**Hand-over note: air gripper for hired-out robot cells**

The customer hires out collaborative arms that load small lathes and mills, and maintains them with its own fitters. It needs a pneumatic two-jaw parallel gripper, complete with its valves and position sensing, 300 a year.

**Work**
- Oily steel parts up to 4.35 kg, friction 0.1 at the fingers, moved at up to 10 m/s².
- Each jaw travels 10 mm, in 0.1 s or less once the valve has switched.
- Fingers are the customer's own, up to 1.1 kg each. Most reach 32 mm. The longest reach 145 mm, where 290 N a jaw is enough.
- The arm must be told "open" and "closed".

**Fits to**
- Arm flange ISO 9409-1-50-4-M6.
- Arm tool socket, M8 eight-pole, 24 V, 500 mA at most: 5 is +24 V, 8 is 0 V, 7 open, 6 close, 4 "is open", 3 "is closed".
- One 6 mm air tube, 6 bar, 7 bar at most. Only this tube and one cable may come from the arm.
- Existing fingers: two M6 screws a jaw, 20 mm apart, with 10 mm centring sleeves.
- Some grippers will later move to fixed stations, without the arm's valves. Those have four M5 threads at 66 x 38 mm, hoses with G1/8 ends, and 8 mm inductive switches to read the jaws.

**Limits**
- 120 mm from arm flange to finger face.
- Nothing further than 85 mm from the flange axis.
- 1.7 kg without fingers.

**Surroundings and safety**
- IP40. Coolant drips off the work; there is no washing down.
- A cell stop cuts the 24 V but leaves the air on. The jaws must then neither move nor let go.

**Repair**
- A fitter must get the unit off the arm from below with a hex key.
- Valves, switches and seals must be replaceable singly.

# The design

## What 4.35 kg of oily steel asks of the jaws

Gravity and the arm's acceleration can add up: 4.35 kg x (9.8 + 10) m/s² = 86 N. At friction 0.1 that takes 860 N over both fingers. I design for 435 N a jaw.

The longest fingers load the guide most: 290 N x 145 mm = 42 N·m a jaw, against 435 N x 32 mm = 14 N·m. With part and fingers held out sideways, the arm flange sees at most (4.35 + 2.2) kg x 20 m/s² x 0.254 m = 33 N·m, or 35 N·m with the gripper's own weight.

## One upright piston, two jaws

| Choice | Taken | Alternative | Why it loses |
|---|---|---|---|
| Drive | upright piston, sloping wedge hook | two pistons along the jaws, rack and pinion | 435 N needs a 32 mm bore each; over the guide the body grows from 55 to about 61 mm, with two sets of seals and a pinion to maintain |
| Bore | oval, 57 x 38 mm | round, 38 mm | closes with only 257 N a jaw |
| Wedge | 14 mm of piston to 10 mm of jaw | 1:1 | 1,045 N x 0.6 / 2 = 314 N a jaw |
| | | 2:1 | 6 mm more stroke in both cylinder and guide: 121 mm high |
| Valves | two latching 3/2 | spring-return 5/2 | moves the jaws when the 24 V goes |
| | | 5/2 with two solenoids | about 98 mm long in this class; the hollow is 91 mm across |

The oval has 1,856 mm². At 6 bar it gives 1,110 N downward, which opens the jaws. Less the 12 mm stem it gives 1,045 N upward, which closes them. With the 1.4:1 wedge and an assumed 60 % efficiency, that is 465 N a jaw opening and about 435 N closing.

The bore fills its surroundings. It leaves 1.5 mm of wall to the switch slots, 1.2 mm to the side mounting holes and 1.0 mm to the bottoms of the G1/8 ports.

## Guiding a 145 mm finger

Each jaw slides on three ribs a side over 49 mm. The 42 N·m peaks at 6 x 42,000 / 49² = 105 N/mm. Over six flanks, each 2.75 mm deep beyond the root relief, that is 6 MPa. One rib a side would carry 19 MPa, in a guide that is greased once and not sealed.

Flank play is 0.04 mm a side, so the steel ribs are ground. The jaw's outer end stays inside the 120 mm body when open.

## When only one jaw is blocked

One jaw may meet a part first and take the whole piston force. The stem then sees an estimated 1,200 N sideways at 7 bar. It runs in a 12 x 16 x 8 mm bronze bush: 1,200 / (12 x 8) = 12.5 MPa on average. Near the open end the load moves to the bush's lower edge, so I take solid drawn bronze, not sintered.

The piston's metal stays 0.2 mm off the wall; a PTFE band and an X-ring touch it. Its faces are the end stops, on the cover above and the bush's boss below.

## Valves, air and wires above the gripper

The valves lie in a round housing between arm and gripper. A box on the gripper's front would cover the ports and switch slots. An adapter joins the two; the upper switch and the bend of its lead need its 16 mm.

- **Air:** the tube fitting screws into an aluminium elbow, whose spigot enters the valve housing. No air touches the printed connector block. Drillings lead to the valves, and two 3 mm passages lead down through the adapter.
- **Flow:** a stroke fills 1,856 mm² x 14 mm = 26 cm³. At about 4 bar while moving, that is 130 cm³ of free air. Valves of 100 l/min pass it in 0.08 s.
- **Power:** two coils at 40 mA and two switches at 10 mA take about 0.1 A. A small board is to carry fuse and coil switches; only its connectors are in the model yet.
- **Sensing:** the piston carries two magnets, one for each 4 mm switch in the housing's front. The switch leads are coiled and tied, and plug into the block from below.
- **Stations:** the G1/8 ports are plugged until needed. Each end has a bracket for an 8 mm inductive switch and an adjustable cam in the jaw. The gripper's four M5 bolts stand at 66 x 38 mm.

## Pieces, materials and processes

At 300 a year I avoid moulds and dies, so the bodies are milled.

| Piece | Material | Process |
|---|---|---|
| Housing | 7075-T6 | milled, guide broached, hard anodised, bore polished |
| Base jaws | 16MnCr5 | milled, case hardened, ground |
| Wedge hook | 16MnCr5 | turned, hooks milled, case hardened, ground |
| Piston | 6061-T6 | milled, anodised |
| Cylinder cover | 7075-T6 | milled, cross drilled in a jig, anodised |
| Adapter, valve housing | 6061-T6 | milled, hard anodised |
| Flange lid | 7075-T6 | milled, hard anodised |
| Inlet elbow | 6061-T6 | milled, anodised |
| Connector block | PA12 | laser sintered, dyed |
| Socket and supply plates | 5052-H32 | laser cut, anodised |
| Centre plate | stainless 304 | laser cut, countersunk |
| Sensor brackets | acetal | milled |
| Switching cams | C45 | milled |
| Centring sleeves | 100Cr6 | turned, hardened, ground |
| Valve board | FR4 | etched, reflowed |

Milling needs tool access from a few sides, so most air lines are straight drillings, with set screws in the ends that must be closed. The screws at the arm flange and centre plate are stainless, because coolant may creep in there.

Valves, switches, connectors, bush, seals, magnets and silencer are bought.

## Putting it together and taking it off the arm

1. Rod seal and bush go into the housing, then the jaws from the ends.
2. The wedge enters from below. Its stem finds the bush first, and the rising hooks draw the jaws in.
3. The piston goes in from above and is screwed to the stem; the cover follows.
4. Four M5 x 45 screws from below hold gripper, adapter and valve housing together. One sleeve pair sits at the rear under the adapter, the other on the left above it, so each joint fits one way only.
5. Valves and board go in from above. The connector block is finished on the bench, its wire plugs are passed through the window, and it is screwed on.
6. The lid is bolted to the arm. The unit hangs from it on four M5 screws driven from below.

These rim screws stand on a 92 mm circle, so 35 N·m across a diagonal puts 35 / 0.092 = 380 N on one. For a swap, the fitter takes out the part, unplugs tube and cable, bleeds the air left inside (once the non-return valve and its bleed are in the model) and undoes the screws with a 4 mm key. The lid stays on the arm.

## Check against the brief

The model below still lacks the non-return valve, the board's fuse and coil switches, and the guide's grease point (or more cylinder force) called for here, which hold up its release.

| Target | Verdict |
|---|---|
| 4.35 kg at 10 m/s² | 435 N a jaw by calculation, against 431 N needed. Gripper makers' usual factor of 2 counts on the part's weight alone and asks for less: 2 x 4.35 kg x 9.8 m/s² / 0.1 = 853 N over both fingers, 426 N a jaw. But the 1 % to spare rests on an assumed efficiency, so the grip must be measured before release, with the non-return valve fitted |
| 290 N at 145 mm | 6 MPa in the guide, but about 13 MPa if one jaw alone takes the force of both. Its friction takes grip, so 290 N isn't shown; grip and wear are to be worked out and tested |
| 10 mm a jaw | met, 14 mm x 10 / 14 = 10 mm between metal stops; the blow of 1.1 kg fingers on these is still to be worked out |
| 0.1 s | 0.08 s estimated without the non-return valve; one of 125 l/min leaves 78 l/min and makes it 0.10 s, with nothing to spare and the drillings' drag not counted; to be worked out, then tested with it fitted, and larger valves taken if it falls short |
| Open and closed signals | provided; switch settings to be tested |
| Arm flange, tool socket, fingers | met: four M6 on a 50 mm circle, 0.1 A of 0.5 A once the board has its fuse and coil switches, finger screws 20 mm apart in 10 mm seats; check the socket's poles on the arm used |
| One tube, one cable | met, one 6 mm fitting and one eight-pole plug |
| Stations | met with shorter M5 screws, the top sleeves and magnetic switches taken out, and a flat station face that seals the two air holes on top, if the customer confirms that face and hose ends with at most 6.6 mm of thread; with the valve housing on, only 48 mm is free for an inductive switch |
| 120 mm from flange to finger face | met, 109 mm; the air fitting stands 7 mm past the flange face, beside the arm |
| 85 mm radius | met, 76 mm at the connector block |
| 1.7 kg | met by estimate, 1.5 kg as a sum of the pieces |
| IP40 | to be tested |
| 24 V cut | met with the jaws at rest, as the valves stay latched; missed in mid-stroke, where the jaws run on to the end and can crush a hand. Air shut in the cylinder would push them on too, and the grip would then leak away at every stop, so the latching valves stay. The customer must agree to the run-on, and the cell needs a guard that stops it early enough for the jaws to come to rest before a hand gets there |
| Removal and single repairs | met for removal, valves, switches and most seals; the rod seal lies behind a pressed bush and must be hooked out through its 12 mm bore, to be tested |

Weak spots:
- There is no grip spring, so losing the air loses the part. A non-return valve with a bleed must go into the air inlet to hold the grip. With 1 % of grip to spare it may hold back only 0.05 bar. It must pass 125 l/min, as one of 100 l/min in line with the valves would leave 71 l/min and stretch the stroke to 0.11 s. Its room is to be checked, and a leak test must show how long the grip lasts.
- The bush's lower edge may see 60 to 70 MPa, and more at its very rim. This stays open: it must be checked against the bronze's limit and endurance tested, and the bush made longer if it fails.
- The guide needs its grease: merely oiled, the grip drops by an estimated 9 %, to 396 N a jaw, which misses the 431 N needed. The guide must get a grease point and a tested greasing interval, or the cylinder more force; wipers would drag, and there is no grip to spare for that.
- One drilling in the cover leaves 0.9 mm of wall over the seal groove; 7 bar bends it with only 0.7 x 2.5² / (2 x 0.9²) = 3 MPa.
- Valve port patterns differ between makers, so the deck must be checked against the valve ordered.

design.py (build123d, millimetres) builds the pieces and their assembly, and ends with product, the parts list, where each made piece names the folder of its shop programs. Its other words: bodies: what moves as one, the first standing still; joins: how the copies of a body hold; joints: a tree, each at 0 in the pose drawn; flexible: thin and springy; stops: copies that meet at the end of a range; couples: gears, screws, belts and cables; cables: drawn only; order: each copy with the way it comes from, and how far; show: about six seconds of the product at work; stands: false if it is held, hung or bolted down; mounted: what a wall, door or bench holds; hosted: borne by the machine named in part_of; part_of: the larger machine; yearly: how many are made in a year; spec: the ratings, loads, sizes and flows of such a product; drives: what moves each axis; tools: tool points with their payload. Part 1 of 2:

FILE: design.py
"""Pneumatic two-jaw parallel gripper with multi-tooth guide, valve module and two magnetic switches."""

from math import atan2, cos, degrees, hypot, radians, sin, sqrt, tan

from build123d import *


UP, DOWN, FRONT, BACK, RIGHT, LEFT = (0, 0, 1), (0, 0, -1), (0, -1, 0), (0, 1, 0), (1, 0, 0), (-1, 0, 0)
STANDING = (Align.CENTER, Align.CENTER, Align.MIN)
SIDES = (1, -1)
G18 = 9.73  # G1/8 pipe thread, ISO 228
PITCH = {2: 0.4, 2.5: 0.45, 3: 0.5, 4: 0.7, 5: 0.8, 6: 1.0, G18: 0.907}
TAP_DRILL = {2.5: 2.05, 3: 2.5, 4: 3.3, 5: 4.2, 6: 5.0, G18: 8.8}
DRILL_POINT = 140
M3_CLEAR, M6_CLEAR, M6_SINK = 3.4, 6.6, 13.44
LEAD, EDGE = 0.3, 0.3  # lead-in of holes, break of edges
AIR_D, FINE_AIR_D = 3, 2.5  # air passages
RING_CORD, RING_GLAND, RING_GROOVE, RING_SEAT_D = 1.5, 1.2, 1.9, 6.1  # static O-rings are squeezed by a fifth
FINE_CORD, FINE_GLAND, FINE_SEAT_D = 1, 0.75, 5.1  # thin ones, between faces that are screwed tight, by a quarter

# Housing. Heights count from the jaws' finger faces.
BODY_L, BODY_W, NECK_L = 120, 50, 81
SOLE_Z, SHOULDER_Z, SEAT_Z, TOP_Z = 1, 31, 49, 55
BEVEL, BEVEL_MID = 2.5, 0.4  # the sole's long bevels taper toward the middle
SCALLOP_W, SCALLOP_DEPTH = 20, 1.5
SCALLOP_R = (SCALLOP_W**2 / 4 + SCALLOP_DEPTH**2) / (2 * SCALLOP_DEPTH)
SCALLOP_X = NECK_L / 2 - SCALLOP_DEPTH + SCALLOP_R
BOLT_X, BOLT_Y, BOLT_SEAT_Z, BOLT_BORE, BOLT_CLEAR = 33, 19, 36, 9, 5.5
CROSS_Z, CROSS_D, CROSS_BORE = 29.7, 6.6, 11
CROSS_DEPTH, CROSS_SEAT_D = 13, 10
PORT_X, PORT_Z, PURGE_Z = 24.5, 39.8, 4.8
PORT_DEPTH, PORT_THREAD, PURGE_THREAD, PURGE_D = 8, 6.6, 6.5, 2
END_HOLE_Y, END_HOLE_Z, END_THREAD = 14.4, 23.4, 5
SLOT_X, SLOT_W, SLOT_END_Z = 3.1, 3.2, 8.8
SLOT_Y, SLOT_D, SLOT_FLOOR_Z, SLOT_DEPTH = -22.6, 4.2, 8.5, 3.4  # C-slot for 4 mm switches
GATE_W, GATE_Z = 4.4, 44.5  # each slot's mouth widens at the top, where its switch comes out forward
SLEEVE_D, SLEEVE_L, SLEEVE_SEAT, SLEEVE_PLAY = 8, 4.8, 2.5, 0.02

# Multi-tooth guide. It and the wedge's hooks are greased for life with a lithium EP grease, friction 0.1.
CORE_W, RIBS_W, ROOF_Z = 18, 25, 22.6
RIB_Z, RIB_PITCH, RIBS, RIB_TIP, FLANK = 7.6, 6.1, 3, 2.1, 15
FLANK_PLAY, JAW_PLAY = 0.04, 0.15  # a side
ROOT_RELIEF = 0.2  # run-out for the grinding wheel, which also holds grease
GUIDE_LEAD = 0.4  # lead-in at the channel's mouths, the jaws' inner ends, their T-slots and the hooks' tips

# Base jaw, drawn closed
JAW_STROKE, JAW_END_X, JAW_PAD_X = 10, 49.5, 17.5
JAW_START_X, JAW_STEP = 0.5, 2
FINGER_X, FINGER_PITCH, FINGER_SEAT_D = 23.5, 20, 10
FINGER_THREAD = 11

# Switching cam: it slides in a T-slot of the jaw's back, and its set screw, reached down the bracket's bore, jacks it against the slot's lips
CAM_SLOT_X, CAM_FLOOR_Z, CAM_NECK_W, CAM_FOOT_W, CAM_LIP_Z = 29, 16, 9, 12, 18
CAM_L, CAM_Z, CAM_H, CAM_PLAY, CAM_SCREW_L = 6, 16.3, 5.9, 0.15, 5
CAM_XS = (34, 46)  # of 32 to 46.5: the right one is set to report open, the left one closed

# Wedge hook and cylinder: 57 x 38 bore, 1,110 N out and 1,045 N in at 6 bar; with the wedge's 1.4 : 1 and 60 % efficiency 930 N opening, 880 N closing
PISTON_STROKE = 14
SLOPE = degrees(atan2(JAW_STROKE, PISTON_STROKE))
# The hooks stand so far out that the force of a single blocked jaw points at the stem's bush at part stroke; near the open end it bears on the bush's lower edge
WEDGE_Z, WEDGE_H, WEDGE_W, WEDGE_D, WEDGE_TOE = 16, 6.4, 14, 40, 16
HOOK_T, LIP_T, WEB_W, HOOK_PLAY, HOOK_SIDE_PLAY = 4, 3.5, 7, 0.05, 0.2
MOUTH_X = WEDGE_TOE - (WEDGE_Z - JAW_STEP) * tan(radians(SLOPE)) + HOOK_PLAY / cos(radians(SLOPE))
STEM_D, STEM_PLAY, STEM_THREAD, STEM_LEAD, STEM_SEAT, STEM_GLAND_D = 12, 0.04, 14, 0.6, 2, 8.6
BORE_L, BORE_W, BORE_FLOOR_Z, BORE_LEAD = 57, 38, 24.2, 0.4  # its wall is hard anodised, polished to Ra 0.3 and greased
BUSH_D, BUSH_L, BUSH_PRESS = 16, 8, 0.03  # 12 x 16 x 8 in solid drawn bronze, which bears that edge load; greased for life with the stem
GLAND_D, GLAND_LIP, GLAND_LIP_D, BOSS_D = 14.5, 0.8, 12.2, 20  # the bush shuts the rod seal in
GLAND_Z = ROOF_Z + BUSH_L + RING_GROOVE / 2
BOSS_Z = GLAND_Z + RING_GROOVE / 2 + GLAND_LIP
FEED_Y = -BODY_W / 2 + PORT_DEPTH
LINK_Z, LINK_D = 26, 3.3  # a plugged drilling from the rear joins port B's passage to the rod side
LINK_DEPTH = BODY_W / 2 - FEED_Y + 1

# Piston. Heights count from its underside.
PISTON_Z, PISTON_H, PISTON_SKIRT, PISTON_PLAY = 38.6, 14.4, 7.4, 0.2  # only its band touches the bore
PISTON_RECESS, RECESS_GAP = BOSS_Z + PISTON_STROKE - PISTON_Z, 0.5
STEM_L = PISTON_Z + PISTON_RECESS + STEM_SEAT - WEDGE_Z - WEDGE_H
CROWN_STEP, CROWN_Z, PAD_D, FOOT_STEP = 2.9, 12.6, 18, 0.7  # air passes round the narrow foot
BAND_Z, BAND_W, BAND_T, BAND_GROOVE, BAND_DEPTH, BAND_GAP = 2.1, 2.5, 1.55, 2.6, 1.6, 3  # depth from the bore's wall
SEAL_Z, SEAL_W, SEAL_DEPTH, SEAL_CORD = 5.3, 2.2, 1.5, 1.78  # depth from the bore's wall
# A magnet to each switch, in the foot and in the crown. Both stand along the stroke, north up, and outboard of their slots, so that neither throws the other's switch
MAGNET_D, MAGNET_L, MAGNET_SEAT_D, MAGNET_X = 5, 3, 5.1, 6  # neodymium N35
MAGNET_SEATS = [((MAGNET_X, -14, 0), UP, 3.8), ((-MAGNET_X, -12.7, CROWN_Z), DOWN, 3.1)]  # mouth, way and depth

# Cylinder cover. It seats on the housing; its spigot centres it, carries its seal and stops the piston. Heights count from the seat.
COVER_L, COVER_T, COVER_GAP = 55, 5.9, 0.25
COVER_DROP = TOP_Z - SEAT_Z - COVER_T
COVER_RIM, COVER_BLEND, COVER_STEP, COVER_PLAY = 3, 5.5, 2.5, 0.05
COVER_SPIGOT = SEAT_Z - PISTON_Z - PISTON_SKIRT
COVER_SEAL_Z, COVER_SEAL_W, COVER_RECESS, PAD_GAP = -1.3, 1.8, 3, 0.3
PAD_RECESS = PISTON_Z + PISTON_H + PAD_GAP - SEAT_Z
COVER_SCREW_X, COVER_SCREW_Y, COVER_POCKET_W, COVER_LUG, COVER_THREAD = 17.4, 21.7, 6.6, 2.4, 7
INLET_B, JOG_Z = (23.3, FEED_Y), 2  # line B steps inward in the cover, which leaves its upper O-ring a full rim
CROSSING_Z, CROSSING_RISE = 1.4, 20  # a drilling over the spigot's seal joins port A's passage to the cover side; its slant takes the drill's chuck past the far rim
RISERS = [(-PORT_X, 4.2), (PORT_X, 3.4)]  # x and depth of the ways up from ports A and B
RECESS_W, RECESS_DEPTH, RECESS_R = 14.4, 4.7, 3.2  # way for the sensor leads

# Centre plate
PLATE_L, PLATE_W, PLATE_R, PLATE_T, PLATE_Z, PLATE_GAP = 33, 45.5, 5, 1.5, 0.2, 0.25
PLATE_SCREW_X, PLATE_SCREW_Y, PLATE_HOLE, PLATE_SINK, PLATE_THREAD = 11.5, 18.3, 3.4, 5.6, 5.5

# Bracket for an 8 mm inductive switch
PROBE_X, PROBE_D, PROBE_HOLE = 46, 8, 8.5
BRACKET_X, BRACKET_W, BRACKET_Z, BRACKET_H, BRACKET_R, SLIT_W = 52, 19.8, 31.3, 16, 0.8, 1
BRACKET_SCREW_Y, BRACKET_PITCH, BRACKET_CLEAR, BRACKET_BORE, BRACKET_SINK, BRACKET_THREAD = 6.6, 8.4, 2.8, 5, 3, 6.3

# Adapter
ADAPTER_H = 16
WELL_AT, WELL_L, WELL_W, WELL_DEPTH, WELL_R = (-9, 2), 35, 39, 13.5, 5.5  # lightening pocket
ISLAND_D, ISLAND_GROOVE = 16.1, 2  # line B's channel lies in an island, inside a round O-ring

# Valve housing and flange lid. Heights count from each one's underside.
MODULE_Z = TOP_Z + ADAPTER_H
MODULE_H, MODULE_R, LOBE_R, LOBE_BLEND = 31, 48.5, 52.5, 5.2
RIM_R, RIM_ANGLE, RIM_POCKET_D = 46, 45, 10
RIM_SEAT = 25
RIM_ARCH_Z, RIM_ARCH_D = 10.2, 6  # the pocket narrows and its arch is cut back, so that it has a land and no knife edge
RIM_XY = RIM_R * cos(radians(RIM_ANGLE))
TAPER_R, TAPER_H, TAPER_BLEND, FRONT_BEVEL = 48, 20, 2, 0.8
AIR_X, SIDE_Y, GALLERY_Z = 12.5, 5, 4.2
PLUG_SINK, PLUG_THREAD, GALLERY_THREAD = 1, 7.5, 8.5
ROOM_R, ROOM_CORNER, FRONT_PAD_X, PAD_Y, BOLT_PAD_Y = 45.5, 4.3, 21, 25, 13.5
FLOOR_Z, DECK_Z, POST_Z, TOWER_Z = 3, 12, 14.5, 29
DECK_X, DECK_Y, TOWER_X, TOWER_Y, REAR_BOSS_X = 3.5, 12, 6.5, -35, 14
POSTS, POST_D, POST_THREAD = [(-9, -30.8), (9, -16.4)], 6, 5.5
VALVE_YS = (SIDE_Y, -7)  # opening valve, closing valve
VALVE_W, VALVE_L, VALVE_H, SOLENOID_L, SOLENOID_H = 10, 28, 16, 30, 17  # ported body, and the solenoid behind it
VALVE_PITCH, VALVE_SCREW_X, VALVE_SCREW_Y, VALVE_THREAD, VALVE_GLAND = 5, 10.5, 2.6, 4.7, 0.8  # ports 1, 2 and 3 in a row
VALVE_X, EXHAUST_X = AIR_X + VALVE_PITCH, AIR_X + 2 * VALVE_PITCH
EXHAUST_Z, SUPPLY_Z, DROP_Y = 8.8, 20, -39
OUTLET_A, OUTLET_B = (22, SIDE_Y), (VALVE_X, VALVE_YS[1])
ISLAND_AT = ((OUTLET_B[0] + INLET_B[0]) / 2, (OUTLET_B[1] + INLET_B[1]) / 2)
INLET_Y, INLET_FACE_D, INLET_D, INLET_DEPTH = -49, 10, 8, 6
SILENCER_Y, SILENCER_SEAT_D, SILENCER_THREAD = 38, 13, 6.5  # sunk into the rim, with room for a socket
WINDOW_X, WINDOW_W, WINDOW_H, WINDOW_Z, WINDOW_R, WINDOW_DEPTH = -5.5, 20, 12, 18.5, 3.2, 12.5  # the widest wire plug passes it square on
FOOT_Y, FOOT_D, FOOT_THREAD = -44.5, 6, 7.2  # spot faces of the block's screws
LID_Z = MODULE_Z + MODULE_H
LID_T, LID_ROUND = 7, 4
LIP_H, LIP_PLAY, LIP_W, LID_WEB, LID_HUB_D, LID_ARM_L, LID_ARM_W = 1.5, 0.1, 1.5, 3, 33, 41, 19
PILOT_D, PILOT_H, PILOT_PLAY, PILOT_BORE, FLANGE_PCD, DOWEL_D, DOWEL_SEAT, DOWEL_PILOT = 31.5, 3, 0.03, 25, 50, 6, 5, 5.6  # ISO 9409-1-50-4-M6
DOWEL_HOLE = DOWEL_D - 0.02  # press fit

# Connector block. Heights count from its middle.
BLOCK_Z, BLOCK_W, BLOCK_H, BLOCK_R, BLOCK_CORNER, BLOCK_EDGE = 88.8, 62, 25, 76, 7, 0.6
BLOCK_SCREW_X, BLOCK_SCREW_Z, BLOCK_BORE = 24.5, 5.7, 8
BLOCK_SEAT_Y, BLOCK_CLEAR = -54.5, 4.5
PANEL_W, PANEL_T, PANEL_GAP, PANEL_R = 40, 2.5, 0.3, 0.6
PANEL_SCREW_X, PANEL_SCREW_YS, PANEL_CLEAR = 17.2, (-70, -55.4), 2.9
PANEL_SEAT = BLOCK_H / 2 - PANEL_T
INSERT_D, INSERT_DEPTH = 3.5, 5  # holes for M2.5 heat-set inserts, 0.4 under their knurl
ROW_Y, SOCKET_XS, MAIN_X = -63, (-11, 4), -4.5
SOCKET_D, MAIN_D, FITTING_D, PANEL_PLAY = 10, 8, 9.8, 0.3
SOCKET_FLAT, MAIN_FLAT = 4.6, 3.5  # a flat on each connector's thread clocks it in its plate
FITTING_THREAD, FITTING_GLAND = 4, 0.8  # its O-ring seals on the elbow
LINER_WALL, LINER_END_Y = 1, -42.5  # a collar lines the module's window as a grommet
BAY_W, BAY_H, SHAFT_L = 12.6, 9, 20  # rooms for the sockets and their wires

# Inlet elbow: it carries the air through the block in metal, and hangs from one screw of the supply plate. Heights count as the block's.
ELBOW_XS, ELBOW_YS, ELBOW_WALL, ELBOW_R = (7.5, 18.9), (-67.9, -52.5), 5, 1
ELBOW_Z = MODULE_Z + SUPPLY_Z - BLOCK_Z
ELBOW_SCREW_X, ELBOW_THREAD, ELBOW_PORT, ELBOW_DRILL = 16.4, 4.5, 5.4, 9.5
SPIGOT_END_Y, SPIGOT_SEAL_Y, SPIGOT_PLAY = -43.5, -45.6, 0.06  # its seal is radial, so the printed block's length doesn't matter

# Magnetic switches and their leads
SWITCH_L, SWITCH_D, SWITCH_SCREW_Z, SWITCH_ZS = 22.7, 4, 2.9, (10.7, 36)  # right one: open; left one: closed
SWITCH_MARKS = (11.8, 18.3)
SENSE_Z = 15.5  # a switch is on from 2.8 mT along its slot, while its magnet is within about 4 mm of this height on it; each can be set to the last 0.6 mm of the jaws' travel
STOP_L, STOP_Z = 5.5, 21.7  # a short clamp piece in the left slot
LEAD_D, COIL_PITCH, PLUG_Z, PLUG_L = 2.1, 2.2, 69.3, 31.8
COILS = [((-1.3, -47.6, 39.7), 32, 12.8, 12.8), ((11.9, -44.8, 43.1), 55, 11.2, 12.4)]  # centre, yaw, half width, half height
TIES = [(0, 215, -1), (0, 5, 1), (1, 224, 1), (1, 15, -1)]  # coil, angle on it, side of the head

# Valve board
BOARD_Y, BOARD_L, BOARD_W, BOARD_T, BOARD_R, BOARD_HOLE = -23.6, 40, 21.6, 1.6, 3, 2.7
BOARD_Z = MODULE_Z + POST_Z
BOARD_HOLES = [(x, y - BOARD_Y) for x, y in POSTS]
PH_PITCH, PH_H, WIRE_D = 2, 8, 0.9  # JST PH
HEADERS = {"J1": (6, -11.5, 0.5), "J2": (3, 1, 0.5), "J3": (3, 10.5, 0.5), "J4": (4, -1, 7), "J5": (4, -12.5, 7)}  # poles, x, y on the board


def corners(x, y, z):
    """The four points of a rectangular hole pattern."""
    return [(x, -y, z), (x, y, z), (-x, y, z), (-x, -y, z)]


def on_circle(r, first, z):
    """Four points evenly spaced on a circle."""
    return [(r * cos(radians(first + 90 * k)), r * sin(radians(first + 90 * k)), z) for k in range(4)]


def sleeve_spots(z, upper=False):
    """The two rear bolts under the adapter, the two left ones above it: each joint fits one way only."""
    return corners(BOLT_X, BOLT_Y, z)[2:] if upper else corners(BOLT_X, BOLT_Y, z)[1:3]


def bracket_spots(x, z=BRACKET_Z + BRACKET_H / 2, side=1):
    """The clamp screw, which crosses the slit, then the two fixing screws."""
    return [(side * x, -side * BRACKET_SCREW_Y, z), *[(side * x, side * BRACKET_SCREW_Y, z + s * BRACKET_PITCH / 2) for s in SIDES]]


def block_spots(y, z):
    return [(x, y, z + dz) for x, dz, _ in corners(BLOCK_SCREW_X, BLOCK_SCREW_Z, 0)]


def panel_spots(z, top=False):
    """The screws of a plate; the supply plate's last one goes into the elbow."""
    return [(s * x, y, z) for x, y in zip((PANEL_SCREW_X, ELBOW_SCREW_X if top else PANEL_SCREW_X), PANEL_SCREW_YS) for s in (-1, 1)]


def insert_spots(side):
    return panel_spots(PANEL_SEAT, top=True)[:-1] if side > 0 else panel_spots(-PANEL_SEAT)


def valve_spots(x, z):
    return [(x, y, z) for y in VALVE_YS]


def valve_screw_spots(z):
    return [(VALVE_X + s * VALVE_SCREW_X, y + s * VALVE_SCREW_Y, z) for y in VALVE_YS for s in SIDES]


def post_spots(z):
    return [(x, y, z) for x, y in POSTS]


def crossing():
    """Mouth, direction and depth of the cover's slanted drilling, square to the recess's wall as seen from above."""
    centre, rise = Vector((BORE_W - BORE_L) / 2, 0, CROSSING_Z), radians(CROSSING_RISE)
    out, wall = Vector(-PORT_X, FEED_Y, CROSSING_Z) - centre, BORE_W / 2 - COVER_STEP
    return centre + out.normalized() * wall, out.normalized() * cos(rise) + Vector(UP) * sin(rise), (out.length - wall) / cos(rise)


FINGER_SPOTS = [(FINGER_X + k * FINGER_PITCH, 0, 0) for k in range(2)]
FEED_SPOTS = [(s * PORT_X, FEED_Y, SEAT_Z) for s in SIDES]
FRONT_PLUG = (AIR_X, -sqrt(LOBE_R**2 - AIR_X**2), GALLERY_Z)
SIDE_PLUG = (sqrt(MODULE_R**2 - SIDE_Y**2), SIDE_Y, GALLERY_Z)
DROP_PLUG, SILENCER_AT = (AIR_X, DROP_Y, TOWER_Z), (EXHAUST_X, SILENCER_Y, EXHAUST_Z)
LINE_A_DEPTH, SUPPLY_DEPTH, EXHAUST_DEPTH = SIDE_PLUG[0] - VALVE_X, VALVE_YS[0] - FRONT_PLUG[1] + 1, SILENCER_Y - VALVE_YS[1] + 1


# Hole features


def bore(spots, way, d, depth, lead=0.0, point=False):
    """Cuts flat-bottomed holes from the piece being built, with a 45 degree lead-in or countersink."""
    with Locations(*[Plane(spot, z_dir=way) for spot in spots]):
        Cylinder(d / 2, depth, align=STANDING, mode=Mode.SUBTRACT)
        if lead:
            Cone(d / 2 + lead, d / 2, lead, align=STANDING, mode=Mode.SUBTRACT)
        if point:
            with Locations((0, 0, depth)):
                Cone(d / 2, 0, d / 2 / tan(radians(DRILL_POINT / 2)), align=STANDING, mode=Mode.SUBTRACT)


def drill(spots, way, d, depth, lead=0.0):
    bore(spots, way, d, depth, lead, point=True)


def drilled_depth(d, thread):
    """A tap drill goes two pitches past the thread."""
    return thread + 2 * PITCH[d]


def tap(spots, way, d, thread, lead=0.0):
    drill(spots, way, TAP_DRILL[d], drilled_depth(d, thread))
    bore(spots, way, d, thread, lead)


def level(z):
    return Plane.XY.offset(z)


def outline(*points):
    """A face through corner points, whichever way round they run."""
    turn = sum(a[0] * b[1] - a[1] * b[0] for a, b in zip(points, points[1:] + points[:1]))
    with BuildSketch() as sketch:
        Polygon(*(points if turn > 0 else points[::-1]), align=None)
    return sketch.sketch


def turned(*points, mode=Mode.ADD):
    """Revolves a profile of (radius, height) points about z."""
    revolve(Plane.XZ * outline(*points), Axis.Z, mode=mode)


# Outlines


def guide_outline():
    with BuildSketch() as sketch:
        Rectangle(BODY_L, BODY_W)
        chamfer(sketch.vertices(), BEVEL)
    return sketch.sketch


def neck_outline(recess=False):
    with BuildSketch() as sketch:
        Rectangle(NECK_L, BODY_W)
        chamfer(sketch.vertices(), BEVEL_MID)
        with Locations((SCALLOP_X, 0), (-SCALLOP_X, 0)):
            Circle(SCALLOP_R, mode=Mode.SUBTRACT)
        if recess:
            with Locations((0, -BODY_W / 2)):
                RectangleRounded(RECESS_W, 2 * RECESS_DEPTH, RECESS_R, mode=Mode.SUBTRACT)
    return sketch.sketch


def oval(grow=0.0):
    """The cylinder bore, grown or shrunk all round."""
    with BuildSketch() as sketch:
        SlotOverall(BORE_L + 2 * grow, BORE_W + 2 * grow)
    return sketch.sketch


def cover_outline(seat=False):
    """The cover, or its seat across the housing."""
    gap = COVER_GAP if seat else 0
    with BuildSketch() as sketch:
        Rectangle(COVER_L + 2 * gap, BODY_W + 2 * gap)
        add(oval(COVER_RIM + gap))
        fillet([v for v in sketch.vertices() if abs(abs(v.X) - COVER_L / 2 - gap) < 0.01 and abs(v.Y) < BORE_W / 2], COVER_BLEND - gap)
        if not seat:
            with Locations((0, -BODY_W / 2)):
                RectangleRounded(RECESS_W, 2 * RECESS_DEPTH, RECESS_R, mode=Mode.SUBTRACT)
    return sketch.sketch


def plate_outline(grow=0.0):
    with BuildSketch() as sketch:
        RectangleRounded(PLATE_L + 2 * grow, PLATE_W + 2 * grow, PLATE_R + grow)
    return sketch.sketch


def guide_points(flank=0.0, play=0.0):
    """The toothed section as (y, z) corners: the channel's, or with play the jaw's."""
    root, tip, half = CORE_W / 2 - play, RIBS_W / 2 - play, []
    at_root, at_tip = (RIB_TIP / 2 + (RIBS_W / 2 - y) * tan(radians(FLANK)) - flank / cos(radians(FLANK)) for y in (root, tip))
    for k in range(RIBS):
        z = RIB_Z + k * RIB_PITCH
        half += [(root, z - at_root), (tip, z - at_tip), (tip, z + at_tip), (root, z + at_root)]
    half = [(root, 0), *half, (root, ROOF_Z - play)]
    return half + [(-y, z) for y, z in reversed(half)]


def rib_roots():
    """The heights between which the jaw is cut down to its core: under, between and over the ribs."""
    half = [z for _, z in guide_points(FLANK_PLAY, JAW_PLAY)[:2 + 4 * RIBS]]
    return [(low - ROOT_RELIEF, high + ROOT_RELIEF) for low, high in zip(half[0::4], half[1::4])]


def slope_plane(z=0.0, side=1):
    """Square to a hook's slope: x across the wedge, y into it from the sloping face, z up the slope."""
    return Plane((side * WEDGE_TOE, 0, z), x_dir=(0, side, 0), z_dir=(side * sin(radians(SLOPE)), 0, cos(radians(SLOPE))))


def band(x0, x1, y0, y1):
    return outline((x0, y0), (x1, y0), (x1, y1), (x0, y1))


def slot(a, b, width):
    with BuildSketch() as sketch:
        with Locations(((a[0] + b[0]) / 2, (a[1] + b[1]) / 2)):
            SlotCenterToCenter(hypot(b[0] - a[0], b[1] - a[1]), width, rotation=degrees(atan2(b[1] - a[1], b[0] - a[0])))
    return sketch.sketch


def rounded(centre, length, width, radius):
    with BuildSketch() as sketch:
        with Locations(centre):
            RectangleRounded(length, width, radius)
    return sketch.sketch


def cam_slot(width):
    return slot((CAM_SLOT_X, 0), (JAW_END_X + 1, 0), width)


def cam_outline(width):
    return rounded((0, 0), CAM_L, width - 2 * CAM_PLAY, EDGE)


def hook_mouth(grow=0.0):
    """Where the hook enters the jaw's underside."""
    return band(-JAW_STEP, MOUTH_X + grow, -WEDGE_W / 2 - HOOK_SIDE_PLAY - grow, WEDGE_W / 2 + HOOK_SIDE_PLAY + grow)


def island_groove():
    with BuildSketch() as sketch:
        with Locations(ISLAND_AT):
            Circle(ISLAND_D / 2 + ISLAND_GROOVE)
            Circle(ISLAND_D / 2, mode=Mode.SUBTRACT)
    return sketch.sketch


def bracket_outline():
    with BuildSketch() as sketch:
        add(band(-PROBE_D, BRACKET_X - PROBE_X, -BRACKET_W / 2, BRACKET_W / 2))
        with Locations((SCALLOP_X - PROBE_X, 0)):
            Circle(SCALLOP_R, mode=Mode.INTERSECT)
        fillet(sketch.vertices(), BRACKET_R)
    return sketch.sketch


def module_outline():
    """A round with a lobe over each rim screw; the two front lobes run together under the connector block."""
    with BuildSketch() as sketch:
        Circle(LOBE_R)
        add(outline((0, 0), (-LOBE_R - 1, -LOBE_R - 1), (LOBE_R + 1, -LOBE_R - 1)), mode=Mode.INTERSECT)
        Circle(MODULE_R)
        with PolarLocations(RIM_R, 4, RIM_ANGLE):
            Circle(LOBE_R - RIM_R)
        fillet([v for v in sketch.vertices() if abs(hypot(v.X, v.Y) - MODULE_R) < 0.01 and abs(v.Y) > 1], LOBE_BLEND)
    return sketch.sketch


def room(inset=0.0, ribs=()):
    """The valve housing's hollow, less the pads of its screws and any ribs."""
    with BuildSketch() as sketch:
        Circle(ROOM_R - inset)
        for s in SIDES:
            add(band(s * (FRONT_PAD_X - inset), s * LOBE_R, inset - PAD_Y, -LOBE_R), mode=Mode.SUBTRACT)
            add(band(s * (PAD_Y - inset), s * LOBE_R, PAD_Y - inset, LOBE_R), mode=Mode.SUBTRACT)
        for rib in ribs:
            add(rib, mode=Mode.SUBTRACT)
        if inset:
            fillet([v for v in sketch.vertices() if hypot(v.X, v.Y) < ROOM_R - inset - 0.01], ROOM_CORNER + inset)
            fillet([v for v in sketch.vertices() if hypot(v.X, v.Y) > ROOM_R - inset - 0.01 and abs(v.Y) > 0.01], ROOM_CORNER)
        else:
            fillet([v for v in sketch.vertices() if abs(v.Y) > 0.01], ROOM_CORNER)
    return sketch.sketch


def towers():
    """What stands above the deck: the air inlet's boss and the silencer's."""
    return [band(TOWER_X, LOBE_R, -LOBE_R, TOWER_Y), band(REAR_BOSS_X, LOBE_R, PAD_Y, LOBE_R)]


def upper_room():
    return room(ribs=towers())


def lower_room():
    deck = [band(DECK_X, LOBE_R, -LOBE_R, DECK_Y), band(REAR_BOSS_X, LOBE_R, 0, LOBE_R)]
    return room(ribs=[*deck, *[band(-FRONT_PAD_X, -LOBE_R, s * BOLT_PAD_Y, s * LOBE_R) for s in SIDES]])


def elbow_outline(grow=0.0, rear=ELBOW_YS[1]):
    """Its front right corner is rounded about the fitting, to clear an insert of the block."""
    with BuildSketch() as sketch:
        add(band(ELBOW_XS[0] - grow, ELBOW_XS[1] + grow, ELBOW_YS[0] - grow, rear))
        left, right = sketch.vertices().group_by(Axis.Y)[0].sort_by(Axis.X)
        fillet(right, ELBOW_XS[1] - AIR_X + grow)
        fillet(sketch.vertices().sort_by_distance(left)[0], ELBOW_R + grow)
    return sketch.sketch


def keyed_hole(x, d, flat):
    """A connector's hole in its plate, with the flat toward the module."""
    with BuildSketch() as sketch:
        with Locations((x, ROW_Y)):
            Circle((d + PANEL_PLAY) / 2)
        add(band(x - d, x + d, ROW_Y + flat + PANEL_PLAY / 2, 0), mode=Mode.SUBTRACT)
    return sketch.sketch


def window(z, inset=0.0):
    return rounded((WINDOW_X, z), WINDOW_W - 2 * inset, WINDOW_H - 2 * inset, WINDOW_R - inset)


def lid_pocket():
    """A cross between the flange screws, cut short at the dowel."""
    with BuildSketch() as sketch:
        Circle(LID_HUB_D / 2)
        RectangleRounded(2 * LID_ARM_L, LID_ARM_W, WELL_R)
        add(rounded((0, -LID_ARM_L / 2), LID_ARM_W, LID_ARM_L, WELL_R))
    return sketch.sketch


def panel_outline():
    with BuildSketch() as sketch:
        Circle(BLOCK_R)
        Circle(LOBE_R + PANEL_GAP, mode=Mode.SUBTRACT)
        add(band(-PANEL_W / 2, PANEL_W / 2, -2 * BLOCK_R, 0), mode=Mode.INTERSECT)
        fillet(sketch.vertices(), PANEL_R)
    return sketch.sketch


# Made pieces


def make_housing():
    front = -BODY_W / 2
    with BuildPart() as housing:
        extrude(level(SOLE_Z) * guide_outline(), SHOULDER_Z - SOLE_Z)
        extrude(level(SHOULDER_Z) * neck_outline(), TOP_Z - SHOULDER_Z)
        chamfer(housing.edges().group_by(Axis.Z)[-1], EDGE)
        for s in SIDES:
            y = s * BODY_W / 2
            stations = ((-BODY_L / 2, BEVEL), (0, BEVEL_MID), (BODY_L / 2, BEVEL))
            loft([Plane.YZ.offset(x) * outline((y - s * (b + 1), SOLE_Z - 1), (y + s, SOLE_Z - 1), (y + s, SOLE_Z + b + 1)) for x, b in stations], ruled=True, mode=Mode.SUBTRACT)
        # Guide channel with its lead-ins, and the centre plate's recess
        extrude(Plane.YZ * outline(*guide_points()), BODY_L, both=True, mode=Mode.SUBTRACT)
        for s in SIDES:
            loft([Plane.YZ.offset(s * (BODY_L / 2 - GUIDE_LEAD + lead)) * outline(*guide_points(-lead, -lead)) for lead in (0, GUIDE_LEAD)], ruled=True, mode=Mode.SUBTRACT)
        extrude(plate_outline(PLATE_GAP), PLATE_Z + PLATE_T, mode=Mode.SUBTRACT)
        tap(corners(PLATE_SCREW_X, PLATE_SCREW_Y, PLATE_Z + PLATE_T), UP, 2.5, PLATE_THREAD, LEAD)
        # Cover seat, cylinder, and the boss for the stem's bush and seal
        extrude(level(SEAT_Z) * cover_outline(seat=True), TOP_Z - SEAT_Z, mode=Mode.SUBTRACT)
        extrude(level(BORE_FLOOR_Z) * oval(), TOP_Z, mode=Mode.SUBTRACT)
        chamfer(housing.edges(Select.LAST).group_by(Axis.Z)[-1], BORE_LEAD)
        with Locations((0, 0, BORE_FLOOR_Z)):
            Cylinder(BOSS_D / 2, BOSS_Z - BORE_FLOOR_Z, align=STANDING)
        bore([(0, 0, ROOF_Z)], UP, BUSH_D, BUSH_L, LEAD)
        bore([(0, 0, ROOF_Z)], UP, GLAND_D, BUSH_L + RING_GROOVE)
        bore([(0, 0, ROOF_Z)], UP, GLAND_LIP_D, BOSS_Z - ROOF_Z)
        tap(corners(COVER_SCREW_X, COVER_SCREW_Y, SEAT_Z), DOWN, 3, COVER_THREAD)
        # Axial and side mounting holes
        bore(corners(BOLT_X, BOLT_Y, SOLE_Z), UP, BOLT_BORE, BOLT_SEAT_Z - SOLE_Z)
        bore(corners(BOLT_X, BOLT_Y, TOP_Z), DOWN, BOLT_CLEAR, TOP_Z - BOLT_SEAT_Z)
        bore(sleeve_spots(TOP_Z), DOWN, SLEEVE_D, SLEEVE_SEAT, LEAD)
        bore([(s * BOLT_X, front, CROSS_Z) for s in SIDES], BACK, CROSS_D, BODY_W)
        bore([(s * BOLT_X, front, CROSS_Z) for s in SIDES], BACK, CROSS_BORE, CROSS_DEPTH, LEAD)
        bore([(s * BOLT_X, -front, CROSS_Z) for s in SIDES], FRONT, CROSS_SEAT_D, SLEEVE_SEAT, LEAD)
        # G1/8 ports A (left, opens) and B (right, closes) with their passages, and the M5 purge port
        ports = [(s * PORT_X, front, PORT_Z) for s in SIDES]
        bore(ports, BACK, TAP_DRILL[G18], PORT_DEPTH)
        bore(ports, BACK, G18, PORT_THREAD)
        drill([(-PORT_X, FEED_Y, SEAT_Z)], DOWN, AIR_D, SEAT_Z - PORT_Z)
        drill([(PORT_X, FEED_Y, SEAT_Z)], DOWN, AIR_D, SEAT_Z - LINK_Z)
        bore(FEED_SPOTS, DOWN, FINE_SEAT_D, FINE_GLAND)
        drill([(PORT_X, -front, LINK_Z)], FRONT, LINK_D, LINK_DEPTH)
        tap([(PORT_X, -front, LINK_Z)], FRONT, 5, PURGE_THREAD)
        tap([(0, front, PURGE_Z)], BACK, 5, PURGE_THREAD)
        bore([(0, front, PURGE_Z)], BACK, PURGE_D, BODY_W / 2)
        # C-slots of the magnetic switches
        drill([(s * SLOT_X, SLOT_Y, SEAT_Z) for s in SIDES], DOWN, SLOT_D, SEAT_Z - SLOT_FLOOR_Z)
        for s in SIDES:
            extrude(Plane.XZ.offset(-front) * slot((s * SLOT_X, SLOT_END_Z), (s * SLOT_X, TOP_Z), SLOT_W), -SLOT_DEPTH, mode=Mode.SUBTRACT)
            extrude(Plane.XZ.offset(-front) * slot((s * SLOT_X, GATE_Z), (s * SLOT_X, TOP_Z), GATE_W), front - SLOT_Y, mode=Mode.SUBTRACT)
        # Each end: the way for an inductive switch, the bracket's threads and those for a dust cover
        for s in SIDES:
            bore([(s * PROBE_X, 0, ROOF_Z)], UP, PROBE_HOLE, SHOULDER_Z - ROOF_Z)
            tap(bracket_spots(NECK_L / 2, side=s), (-s, 0, 0), 2.5, BRACKET_THREAD)
            tap([(s * BODY_L / 2, t * END_HOLE_Y, END_HOLE_Z) for t in SIDES], (-s, 0, 0), 2.5, END_THREAD, LEAD)
    return housing.part


def make_base_jaw():
    wide, narrow = WEDGE_W / 2 + HOOK_SIDE_PLAY, WEB_W / 2 + HOOK_SIDE_PLAY
    with BuildPart() as jaw:
        extrude(Plane.YZ.offset(JAW_START_X + GUIDE_LEAD) * outline(*guide_points(FLANK_PLAY, JAW_PLAY)), JAW_END_X - JAW_START_X - GUIDE_LEAD)
        loft([Plane.YZ.offset(JAW_START_X + GUIDE_LEAD - lead) * outline(*guide_points(FLANK_PLAY + lead, JAW_PLAY + lead)) for lead in (0, GUIDE_LEAD)], ruled=True)
        with BuildSketch(Plane.YZ):
            add([band(s * (CORE_W / 2 - JAW_PLAY), s * RIBS_W, low, high) for s in SIDES for low, high in rib_roots()])
        extrude(amount=JAW_END_X, mode=Mode.SUBTRACT)
        extrude(band(0, JAW_PAD_X, -CORE_W, CORE_W), JAW_STEP, mode=Mode.SUBTRACT)
        chamfer(jaw.edges().group_by(Axis.Z)[0], EDGE)
        # Oblique T-slot for the wedge's hook, with a lead-in from below
        with BuildSketch(slope_plane(WEDGE_Z)):
            add(band(-wide, wide, -HOOK_PLAY, ROOF_Z))
            for s in SIDES:
                add(band(s * narrow, s * wide, HOOK_T + HOOK_PLAY, HOOK_T + LIP_T - HOOK_SIDE_PLAY), mode=Mode.SUBTRACT)
        extrude(amount=WEDGE_D, both=True, mode=Mode.SUBTRACT)
        loft([level(JAW_STEP + GUIDE_LEAD - lead) * hook_mouth(lead) for lead in (0, GUIDE_LEAD)], ruled=True, mode=Mode.SUBTRACT)
        # Finger face: M6 with seats for 10 mm centring sleeves
        tap(FINGER_SPOTS, UP, 6, FINGER_THREAD)
        bore(FINGER_SPOTS, UP, FINGER_SEAT_D, SLEEVE_SEAT, LEAD)
        # T-slot for the switching cam
        extrude(level(CAM_FLOOR_Z) * cam_slot(CAM_NECK_W), ROOF_Z, mode=Mode.SUBTRACT)
        extrude(level(CAM_FLOOR_Z) * cam_slot(CAM_FOOT_W), CAM_LIP_Z - CAM_FLOOR_Z, mode=Mode.SUBTRACT)
    return jaw.part


def make_switching_cam():
    with BuildPart() as cam:
        extrude(cam_outline(CAM_FOOT_W), CAM_H)
        for s in SIDES:
            extrude(level(CAM_LIP_Z - CAM_Z) * band(-CAM_L, CAM_L, s * (CAM_NECK_W / 2 - CAM_PLAY), s * CAM_FOOT_W), CAM_H, mode=Mode.SUBTRACT)
        bore([(0, 0, 0)], UP, 3, CAM_H)
    return cam.part


def make_wedge_hook():
    r, stem, top = WEDGE_D / 2, (STEM_D - STEM_PLAY) / 2, WEDGE_H + STEM_L
    with BuildPart() as wedge:
        turned((0, 0), (r, 0), (r, WEDGE_H - GUIDE_LEAD), (r - GUIDE_LEAD, WEDGE_H), (stem, WEDGE_H), (stem, top - STEM_LEAD), (stem - LEAD, top), (0, top))
        for s in SIDES:
            extrude(band(-WEDGE_D, WEDGE_D, s * WEDGE_W / 2, s * WEDGE_D), WEDGE_H, mode=Mode.SUBTRACT)
            extrude(slope_plane(side=s) * band(-WEDGE_W, WEDGE_W, -WEDGE_H, 0), WEDGE_D, both=True, mode=Mode.SUBTRACT)
            for t in SIDES:
                extrude(slope_plane(side=s) * band(t * WEB_W / 2, t * WEDGE_W, HOOK_T, HOOK_T + LIP_T), WEDGE_D, both=True, mode=Mode.SUBTRACT)
        tap([(0, 0, top)], DOWN, 6, STEM_THREAD)
        bore([(0, 0, top)], DOWN, STEM_GLAND_D, FINE_GLAND)
    return wedge.part


def make_piston():
    with BuildPart() as piston:
        extrude(oval(-FOOT_STEP), BAND_Z)
        extrude(level(BAND_Z) * oval(-PISTON_PLAY), PISTON_SKIRT - BAND_Z)
        extrude(oval(-CROWN_STEP), CROWN_Z)
        Cylinder(PAD_D / 2, PISTON_H, align=STANDING)
        for z, width, depth in ((BAND_Z, BAND_GROOVE, BAND_DEPTH), (SEAL_Z, SEAL_W, SEAL_DEPTH)):
            extrude(level(z - width / 2) * (oval() - oval(-depth)), width, mode=Mode.SUBTRACT)
        bore([(0, 0, 0)], UP, BOSS_D + 2 * RECESS_GAP, PISTON_RECESS)
        bore([(0, 0, PISTON_RECESS)], UP, STEM_D, STEM_SEAT)
        bore([(0, 0, PISTON_H)], DOWN, M6_CLEAR, PISTON_H, (M6_SINK - M6_CLEAR) / 2)
        for spot, way, depth in MAGNET_SEATS:
            bore([spot], way, MAGNET_SEAT_D, depth)
    return piston.part


def cover_pockets():
    return [slot((x, y), (x, 1.25 * y), COVER_POCKET_W) for x, y, _ in corners(COVER_SCREW_X, COVER_SCREW_Y, 0)]


def make_cylinder_cover():
    mouth, way, depth = crossing()
    inlets = [(*spot, COVER_T) for spot in (OUTLET_A, INLET_B)]
    with BuildPart() as cover:
        extrude(cover_outline(), COVER_T)
        extrude(oval(-COVER_PLAY), -COVER_SPIGOT)
        chamfer(cover.edges().group_by(Axis.Z)[0], LEAD)
        extrude(level(COVER_SEAL_Z - COVER_SEAL_W / 2) * (oval() - oval(-RING_GLAND)), COVER_SEAL_W, mode=Mode.SUBTRACT)
        extrude(level(-COVER_SPIGOT) * oval(-COVER_STEP), COVER_SPIGOT + COVER_RECESS, mode=Mode.SUBTRACT)
        bore([(0, 0, 0)], UP, PAD_D + 2 * RECESS_GAP, PAD_RECESS)
        for pocket in cover_pockets():
            extrude(level(COVER_LUG) * pocket, COVER_T, mode=Mode.SUBTRACT)
        bore(corners(COVER_SCREW_X, COVER_SCREW_Y, 0), UP, M3_CLEAR, COVER_T)
        # Lines A and B from the adapter, and the way from port A
        bore(inlets, DOWN, RING_SEAT_D, RING_GLAND - COVER_DROP)
        bore(inlets, DOWN, AIR_D, COVER_T - JOG_Z)
        for x, height in RISERS:
            drill([(x, FEED_Y, 0)], UP, AIR_D, height)
        drill([mouth - way], way, FINE_AIR_D, depth + 1)
    return cover.part


def make_centre_plate():
    with BuildPart() as plate:
        extrude(plate_outline(), PLATE_T)
        chamfer(plate.edges().group_by(Axis.Z)[0], EDGE)
        bore(corners(PLATE_SCREW_X, PLATE_SCREW_Y, 0), UP, PLATE_HOLE, PLATE_T, (PLATE_SINK - PLATE_HOLE) / 2)
    return plate.part


def make_sensor_bracket():
    screws = bracket_spots(BRACKET_X - PROBE_X, BRACKET_H / 2)
    with BuildPart() as bracket:
        extrude(bracket_outline(), BRACKET_H)
        chamfer(bracket.edges().group_by(Axis.Z)[-1], EDGE)
        bore([(0, 0, BRACKET_H)], DOWN, PROBE_D, BRACKET_H, LEAD)
        extrude(band(-SLIT_W / 2, SLIT_W / 2, -BRACKET_W, 0), BRACKET_H, mode=Mode.SUBTRACT)
        bore(screws, LEFT, BRACKET_CLEAR, BRACKET_W)
        bore(screws, LEFT, BRACKET_BORE, BRACKET_SINK)
    return bracket.part


def sleeve_profile(stock=0.0):
    r = (SLEEVE_D - SLEEVE_PLAY) / 2
    return [(r - LEAD, 0), (r + stock, LEAD + stock), (r + stock, SLEEVE_L - LEAD - stock), (r - LEAD, SLEEVE_L)]


def make_centring_sleeve():
    with BuildPart() as sleeve:
        turned((BOLT_CLEAR / 2, 0), *sleeve_profile(), (BOLT_CLEAR / 2, SLEEVE_L))
    return sleeve.part


def make_adapter():
    with BuildPart() as adapter:
        extrude(neck_outline(recess=True), ADAPTER_H)
        chamfer(adapter.edges().filter_by(Axis.Z, reverse=True), EDGE)
        extrude(level(ADAPTER_H) * rounded(WELL_AT, WELL_L, WELL_W, WELL_R), -WELL_DEPTH, mode=Mode.SUBTRACT)
        bore(corners(BOLT_X, BOLT_Y, 0), UP, BOLT_CLEAR, ADAPTER_H)
        bore(sleeve_spots(0), UP, SLEEVE_D, SLEEVE_SEAT, LEAD)
        bore(sleeve_spots(ADAPTER_H, upper=True), DOWN, SLEEVE_D, SLEEVE_SEAT, LEAD)
        # Line A runs straight through; line B crosses over in a channel
        bore([(*OUTLET_A, 0), (*INLET_B, 0)], UP, AIR_D, ADAPTER_H)
        bore([(*OUTLET_A, ADAPTER_H)], DOWN, RING_SEAT_D, RING_GLAND)
        extrude(level(ADAPTER_H) * island_groove(), -RING_GLAND, mode=Mode.SUBTRACT)
        extrude(level(ADAPTER_H) * slot(OUTLET_B, INLET_B, AIR_D), -AIR_D, mode=Mode.SUBTRACT)
    return adapter.part


def taper_radius(z):
    return TAPER_R + (LOBE_R - TAPER_R) * z / TAPER_H


def rim_taper():
    """What the cone takes off the lower rim; the front, which carries the block, stays full."""
    low, high, far = -TAPER_H / 4, 1.75 * TAPER_H, LOBE_R + 10
    with BuildPart() as waste:
        turned((taper_radius(low), low), (far, low), (far, high), (taper_radius(high), high))
        extrude(level(low) * band(-RIM_XY, RIM_XY, -2 * far, 0), high - low, mode=Mode.SUBTRACT)
        fillet([e for e in waste.edges().filter_by(GeomType.HYPERBOLA)], TAPER_BLEND)
    return waste.part


def make_valve_housing():
    with BuildPart() as module:
        extrude(module_outline(), MODULE_H)
        chamfer(module.edges().group_by(Axis.Z)[-1], EDGE)
        turned((LOBE_R - FRONT_BEVEL, 0), (LOBE_R + 1, 0), (LOBE_R + 1, FRONT_BEVEL + 1), mode=Mode.SUBTRACT)
        add(rim_taper(), mode=Mode.SUBTRACT)
        bore(on_circle(RIM_R, RIM_ANGLE, 0), UP, RIM_POCKET_D, RIM_ARCH_Z)
        bore(on_circle(RIM_R, RIM_ANGLE, 0), UP, BOLT_BORE, RIM_SEAT)
        bore(on_circle(RIM_R, RIM_ANGLE, 0), UP, BOLT_CLEAR, MODULE_H)
        for spot in on_circle(RIM_R, RIM_ANGLE, 0):
            extrude(Plane(spot, x_dir=UP, z_dir=spot) * slot((-1, 0), (RIM_ARCH_Z, 0), RIM_ARCH_D), RIM_POCKET_D, mode=Mode.SUBTRACT)
        # Hollow, in three levels, with the board's two posts
        extrude(level(TOWER_Z) * room(), MODULE_H - TOWER_Z, mode=Mode.SUBTRACT)
        chamfer(module.edges(Select.LAST).group_by(Axis.Z)[-1], LEAD)
        extrude(level(DECK_Z) * upper_room(), TOWER_Z - DECK_Z, mode=Mode.SUBTRACT)
        extrude(level(FLOOR_Z) * lower_room(), DECK_Z - FLOOR_Z, mode=Mode.SUBTRACT)
        with Locations(*post_spots(FLOOR_Z)):
            Cylinder(POST_D / 2, POST_Z - FLOOR_Z, align=STANDING)
        tap(post_spots(POST_Z), DOWN, 2.5, POST_THREAD)
        # The gripper's bolts and sleeves, and the valves' screws
        bore(corners(BOLT_X, BOLT_Y, 0), UP, 5, DECK_Z)
        bore(sleeve_spots(0, upper=True), UP, SLEEVE_D, SLEEVE_SEAT, LEAD)
        tap(valve_screw_spots(DECK_Z), DOWN, 2.5, VALVE_THREAD)
        # Supply: from the elbow's seat down a plugged drilling, and along the front one to both valves' port 1
        bore([(AIR_X, INLET_Y, SUPPLY_Z)], FRONT, INLET_FACE_D, INLET_FACE_D)
        bore([(AIR_X, INLET_Y, SUPPLY_Z)], BACK, INLET_D, INLET_DEPTH, BORE_LEAD)
        drill([(AIR_X, INLET_Y, SUPPLY_Z)], BACK, AIR_D, DROP_Y - INLET_Y)
        drill([DROP_PLUG], DOWN, TAP_DRILL[5], TOWER_Z - GALLERY_Z)
        bore([DROP_PLUG], DOWN, 5, PURGE_THREAD)
        drill([FRONT_PLUG], BACK, TAP_DRILL[6], SUPPLY_DEPTH)
        bore([Vector(FRONT_PLUG) + FRONT], BACK, 6, GALLERY_THREAD + 1)
        drill(valve_spots(AIR_X, DECK_Z), DOWN, FINE_AIR_D, DECK_Z - GALLERY_Z)
        # Working lines from port 2: A through the plugged drilling from the right, B straight down
        drill(valve_spots(VALVE_X, DECK_Z), DOWN, FINE_AIR_D, DECK_Z - GALLERY_Z)
        tap([Vector(SIDE_PLUG) + RIGHT], LEFT, 5, PLUG_THREAD + 1)
        drill([SIDE_PLUG], LEFT, AIR_D, LINE_A_DEPTH)
        drill([(*OUTLET_A, 0), (*OUTLET_B, 0)], UP, AIR_D, GALLERY_Z)
        # Exhaust from both valves' port 3 to the silencer
        drill(valve_spots(EXHAUST_X, DECK_Z), DOWN, FINE_AIR_D, DECK_Z - EXHAUST_Z)
        bore([SILENCER_AT], BACK, SILENCER_SEAT_D, SILENCER_SEAT_D)
        drill([SILENCER_AT], FRONT, TAP_DRILL[5], EXHAUST_DEPTH)
        bore([SILENCER_AT], FRONT, 5, SILENCER_THREAD)
        # The block's screws and the wire window
        bore(block_spots(FOOT_Y, BLOCK_Z - MODULE_Z), FRONT, FOOT_D, FOOT_D)
        tap(block_spots(FOOT_Y, BLOCK_Z - MODULE_Z), BACK, 4, FOOT_THREAD)
        extrude(Plane.XZ.offset(LOBE_R) * window(WINDOW_Z), -WINDOW_DEPTH, mode=Mode.SUBTRACT)
    return module.part


def make_flange_lid():
    with BuildPart() as lid:
        extrude(module_outline(), LID_T)
        fillet(lid.edges().group_by(Axis.Z)[-1], LID_ROUND)
        chamfer(lid.edges().group_by(Axis.Z)[0], EDGE)
        extrude(room(LIP_PLAY), -LIP_H)
        chamfer(lid.edges().group_by(Axis.Z)[0], LEAD)
        extrude(room(LIP_PLAY + LIP_W), -LIP_H, mode=Mode.SUBTRACT)
        extrude(lid_pocket(), LID_T - LID_WEB, mode=Mode.SUBTRACT)
        bore(on_circle(RIM_R, RIM_ANGLE, 0), UP, 5, LID_T)
        # Robot face, ISO 9409-1-50-4-M6
        with Locations((0, 0, LID_T)):
            Cylinder((PILOT_D - PILOT_PLAY) / 2, PILOT_H, align=STANDING)
        chamfer(lid.edges().group_by(Axis.Z)[-1], 2 * LEAD)
        bore([(0, 0, LID_T)], UP, PILOT_BORE, PILOT_H)
        bore(on_circle(FLANGE_PCD / 2, RIM_ANGLE, 0), UP, M6_CLEAR, LID_T, (M6_SINK - M6_CLEAR) / 2)
        bore([(0, FLANGE_PCD / 2, LID_T)], DOWN, DOWEL_HOLE, DOWEL_SEAT, LEAD)
        bore([(0, FLANGE_PCD / 2, LID_T)], DOWN, DOWEL_PILOT, LID_T)
    return lid.part

def make_connector_block():
    window_z = MODULE_Z + WINDOW_Z - BLOCK_Z
    with BuildPart() as block:
        extrude(Plane.XZ * rounded((0, 0), BLOCK_W, BLOCK_H, BLOCK_CORNER), 2 * BLOCK_R)
        turned((LOBE_R, -BLOCK_H), (BLOCK_R, -BLOCK_H), (BLOCK_R, BLOCK_H), (LOBE_R, BLOCK_H), mode=Mode.INTERSECT)
        bore(block_spots(BLOCK_SEAT_Y, 0), FRONT, BLOCK_BORE, BLOCK_R)
        fillet(block.faces().sort_by(Axis.Y)[0].edges(), BLOCK_EDGE)
        bore(block_spots(BLOCK_SEAT_Y, 0), BACK, BLOCK_CLEAR, BLOCK_H)
        for s in SIDES:
            extrude(level(s * PANEL_SEAT) * band(-PANEL_W / 2 - PANEL_GAP, PANEL_W / 2 + PANEL_GAP, -2 * BLOCK_R, 0), s * BLOCK_H, mode=Mode.SUBTRACT)
            bore(insert_spots(s), (0, 0, -s), INSERT_D, INSERT_DEPTH)
        # Rooms for the connectors, and the wires' way to the module
        extrude(level(-PANEL_SEAT) * slot((SOCKET_XS[0], ROW_Y), (SOCKET_XS[1], ROW_Y), BAY_W), BAY_H, mode=Mode.SUBTRACT)
        extrude(level(-PANEL_SEAT) * rounded((MAIN_X, ROW_Y), SHAFT_L, BAY_W, BAY_W / 2 - 1), BLOCK_H, mode=Mode.SUBTRACT)
        extrude(Plane.XZ.offset(-LINER_END_Y) * window(window_z, PANEL_GAP), LOBE_R + LINER_END_Y + LINER_WALL)
        extrude(Plane.XZ * window(window_z, PANEL_GAP + LINER_WALL), -ROW_Y, mode=Mode.SUBTRACT)
        # Room for the inlet elbow, open to the top and the rear
        extrude(level(ELBOW_Z - ELBOW_WALL - PANEL_GAP) * elbow_outline(PANEL_GAP, rear=0), BLOCK_H, mode=Mode.SUBTRACT)
    return block.part


def make_inlet_elbow():
    r, length = (INLET_D - SPIGOT_PLAY) / 2, SPIGOT_END_Y - ELBOW_YS[1]
    with BuildPart() as elbow:
        extrude(level(ELBOW_Z - ELBOW_WALL) * elbow_outline(), PANEL_SEAT - ELBOW_Z + ELBOW_WALL)
        with Locations(Plane((AIR_X, ELBOW_YS[1], ELBOW_Z), z_dir=BACK)):
            Cylinder(r, length, align=STANDING)
        chamfer(elbow.edges().group_by(Axis.Y)[-1], LEAD)
        with BuildSketch(Plane((AIR_X, SPIGOT_SEAL_Y, ELBOW_Z), z_dir=BACK)):
            Circle(INLET_D / 2)
            Circle(INLET_D / 2 - RING_GLAND, mode=Mode.SUBTRACT)
        extrude(amount=RING_GROOVE / 2, both=True, mode=Mode.SUBTRACT)
        drill([(AIR_X, ROW_Y, PANEL_SEAT)], DOWN, TAP_DRILL[5], ELBOW_DRILL)
        bore([(AIR_X, ROW_Y, PANEL_SEAT)], DOWN, 5, ELBOW_PORT)
        drill([(AIR_X, SPIGOT_END_Y, ELBOW_Z)], FRONT, AIR_D, SPIGOT_END_Y - ROW_Y)
        tap(panel_spots(PANEL_SEAT, top=True)[-1:], DOWN, 2.5, ELBOW_THREAD)
    return elbow.part


def make_socket_plate():
    with BuildPart() as plate:
        extrude(panel_outline(), PANEL_T)
        bore(panel_spots(0), UP, PANEL_CLEAR, PANEL_T)
        for x in SOCKET_XS:
            extrude(keyed_hole(x, SOCKET_D, SOCKET_FLAT), PANEL_T, mode=Mode.SUBTRACT)
    return plate.part


def make_supply_plate():
    with BuildPart() as plate:
        extrude(panel_outline(), PANEL_T)
        bore(panel_spots(0, top=True), UP, PANEL_CLEAR, PANEL_T)
        extrude(keyed_hole(MAIN_X, MAIN_D, MAIN_FLAT), PANEL_T, mode=Mode.SUBTRACT)
        bore([(AIR_X, ROW_Y, 0)], UP, FITTING_D + 2 * PANEL_PLAY, PANEL_T)
    return plate.part


def make_valve_board():
    with BuildPart() as board:
        extrude(rounded((0, 0), BOARD_L, BOARD_W, BOARD_R), BOARD_T)
        bore([(x, y, 0) for x, y in BOARD_HOLES], UP, BOARD_HOLE, BOARD_T)
    return board.part


# Bought pieces

CAP_HEADS = {2.5: (4.5, 2), 3: (5.5, 2.5), 4: (7, 3), 5: (8.5, 4)}  # ISO 4762: head diameter, key


def hexagon(across_flats):
    with BuildSketch() as sketch:
        RegularPolygon(across_flats / 2, 6, major_radius=False)
    return sketch.sketch


def shank(d, length):
    return [(0, -length), (0.39 * d, -length), (d / 2, 0.11 * d - length)]


def make_cap_screw(d, length):
    head, key = CAP_HEADS[d]
    with BuildPart() as screw:
        turned(*shank(d, length), (d / 2, 0), (head / 2, 0), (head / 2, 0.9 * d), (0.45 * head, d), (0, d))
        extrude(level(d) * hexagon(key), -0.55 * d, mode=Mode.SUBTRACT)
    return screw.part


def make_countersunk_screw(d, length, key):
    with BuildPart() as screw:
        turned(*shank(d, length), (d / 2, -0.62 * d), (1.12 * d, 0), (0, 0))
        extrude(hexagon(key), -0.44 * d, mode=Mode.SUBTRACT)
    return screw.part


def hexalobe(across):
    with BuildSketch() as sketch:
        Circle(across / 2)
        with PolarLocations(0.54 * across, 6):
            Circle(0.19 * across, mode=Mode.SUBTRACT)
    return sketch.sketch


def make_pan_screw():
    with BuildPart() as screw:
        turned(*shank(2.5, 6), (1.25, 0), (2.5, 0), (2.5, 2.1), (0, 2.1))
        fillet(screw.edges().group_by(Axis.Z)[-1], 1.2)
        extrude(level(2.1) * hexalobe(2.4), -1, mode=Mode.SUBTRACT)
    return screw.part


def make_grub_screw(d, length, socket):
    with BuildPart() as screw:
        turned(*shank(d, length), (d / 2, 0), (0, 0))
        extrude(socket, -0.39 * length, mode=Mode.SUBTRACT)
    return screw.part


def make_pin(d, length, edge):
    with BuildPart() as pin:
        Cylinder(d / 2, length, align=STANDING)
        chamfer(pin.edges().filter_by(GeomType.CIRCLE), edge)
    return pin.part


def make_tube(inner, outer, z0, z1):
    with BuildPart() as tube:
        turned((inner / 2, z0), (outer / 2, z0), (outer / 2, z1), (inner / 2, z1))
    return tube.part


def make_o_ring(inner, cord):
    with BuildPart() as ring:
        Torus((inner + cord) / 2, cord / 2)
    return ring.part


def make_oval_ring(gland, cord, lobed=False):
    """An O-ring or a four-lobed X-ring as it lies between the cylinder's wall and a groove of that depth."""
    radius = (BORE_W - gland) / 2
    with BuildSketch() as path:
        SlotCenterToCenter(BORE_L - BORE_W, 2 * radius)
    with BuildPart() as ring:
        with BuildSketch(Plane.YZ):
            with Locations((radius, 0)):
                if lobed:
                    RectangleRounded(cord, cord, cord / 5)
                    with PolarLocations(0.9 * cord, 4):
                        Circle(cord / 2, mode=Mode.SUBTRACT)
                else:
                    Circle(cord / 2)
        sweep(path=path.wire())
    return ring.part


def make_guide_band():
    """Guide tape as it lies in the piston's groove, its ends at the rear."""
    with BuildPart() as tape:
        extrude(oval(BAND_T - BAND_DEPTH) - oval(-BAND_DEPTH), BAND_W / 2, both=True)
        extrude(band(-BAND_GAP / 2, BAND_GAP / 2, 0, BORE_W), BAND_W, both=True, mode=Mode.SUBTRACT)
    return tape.part
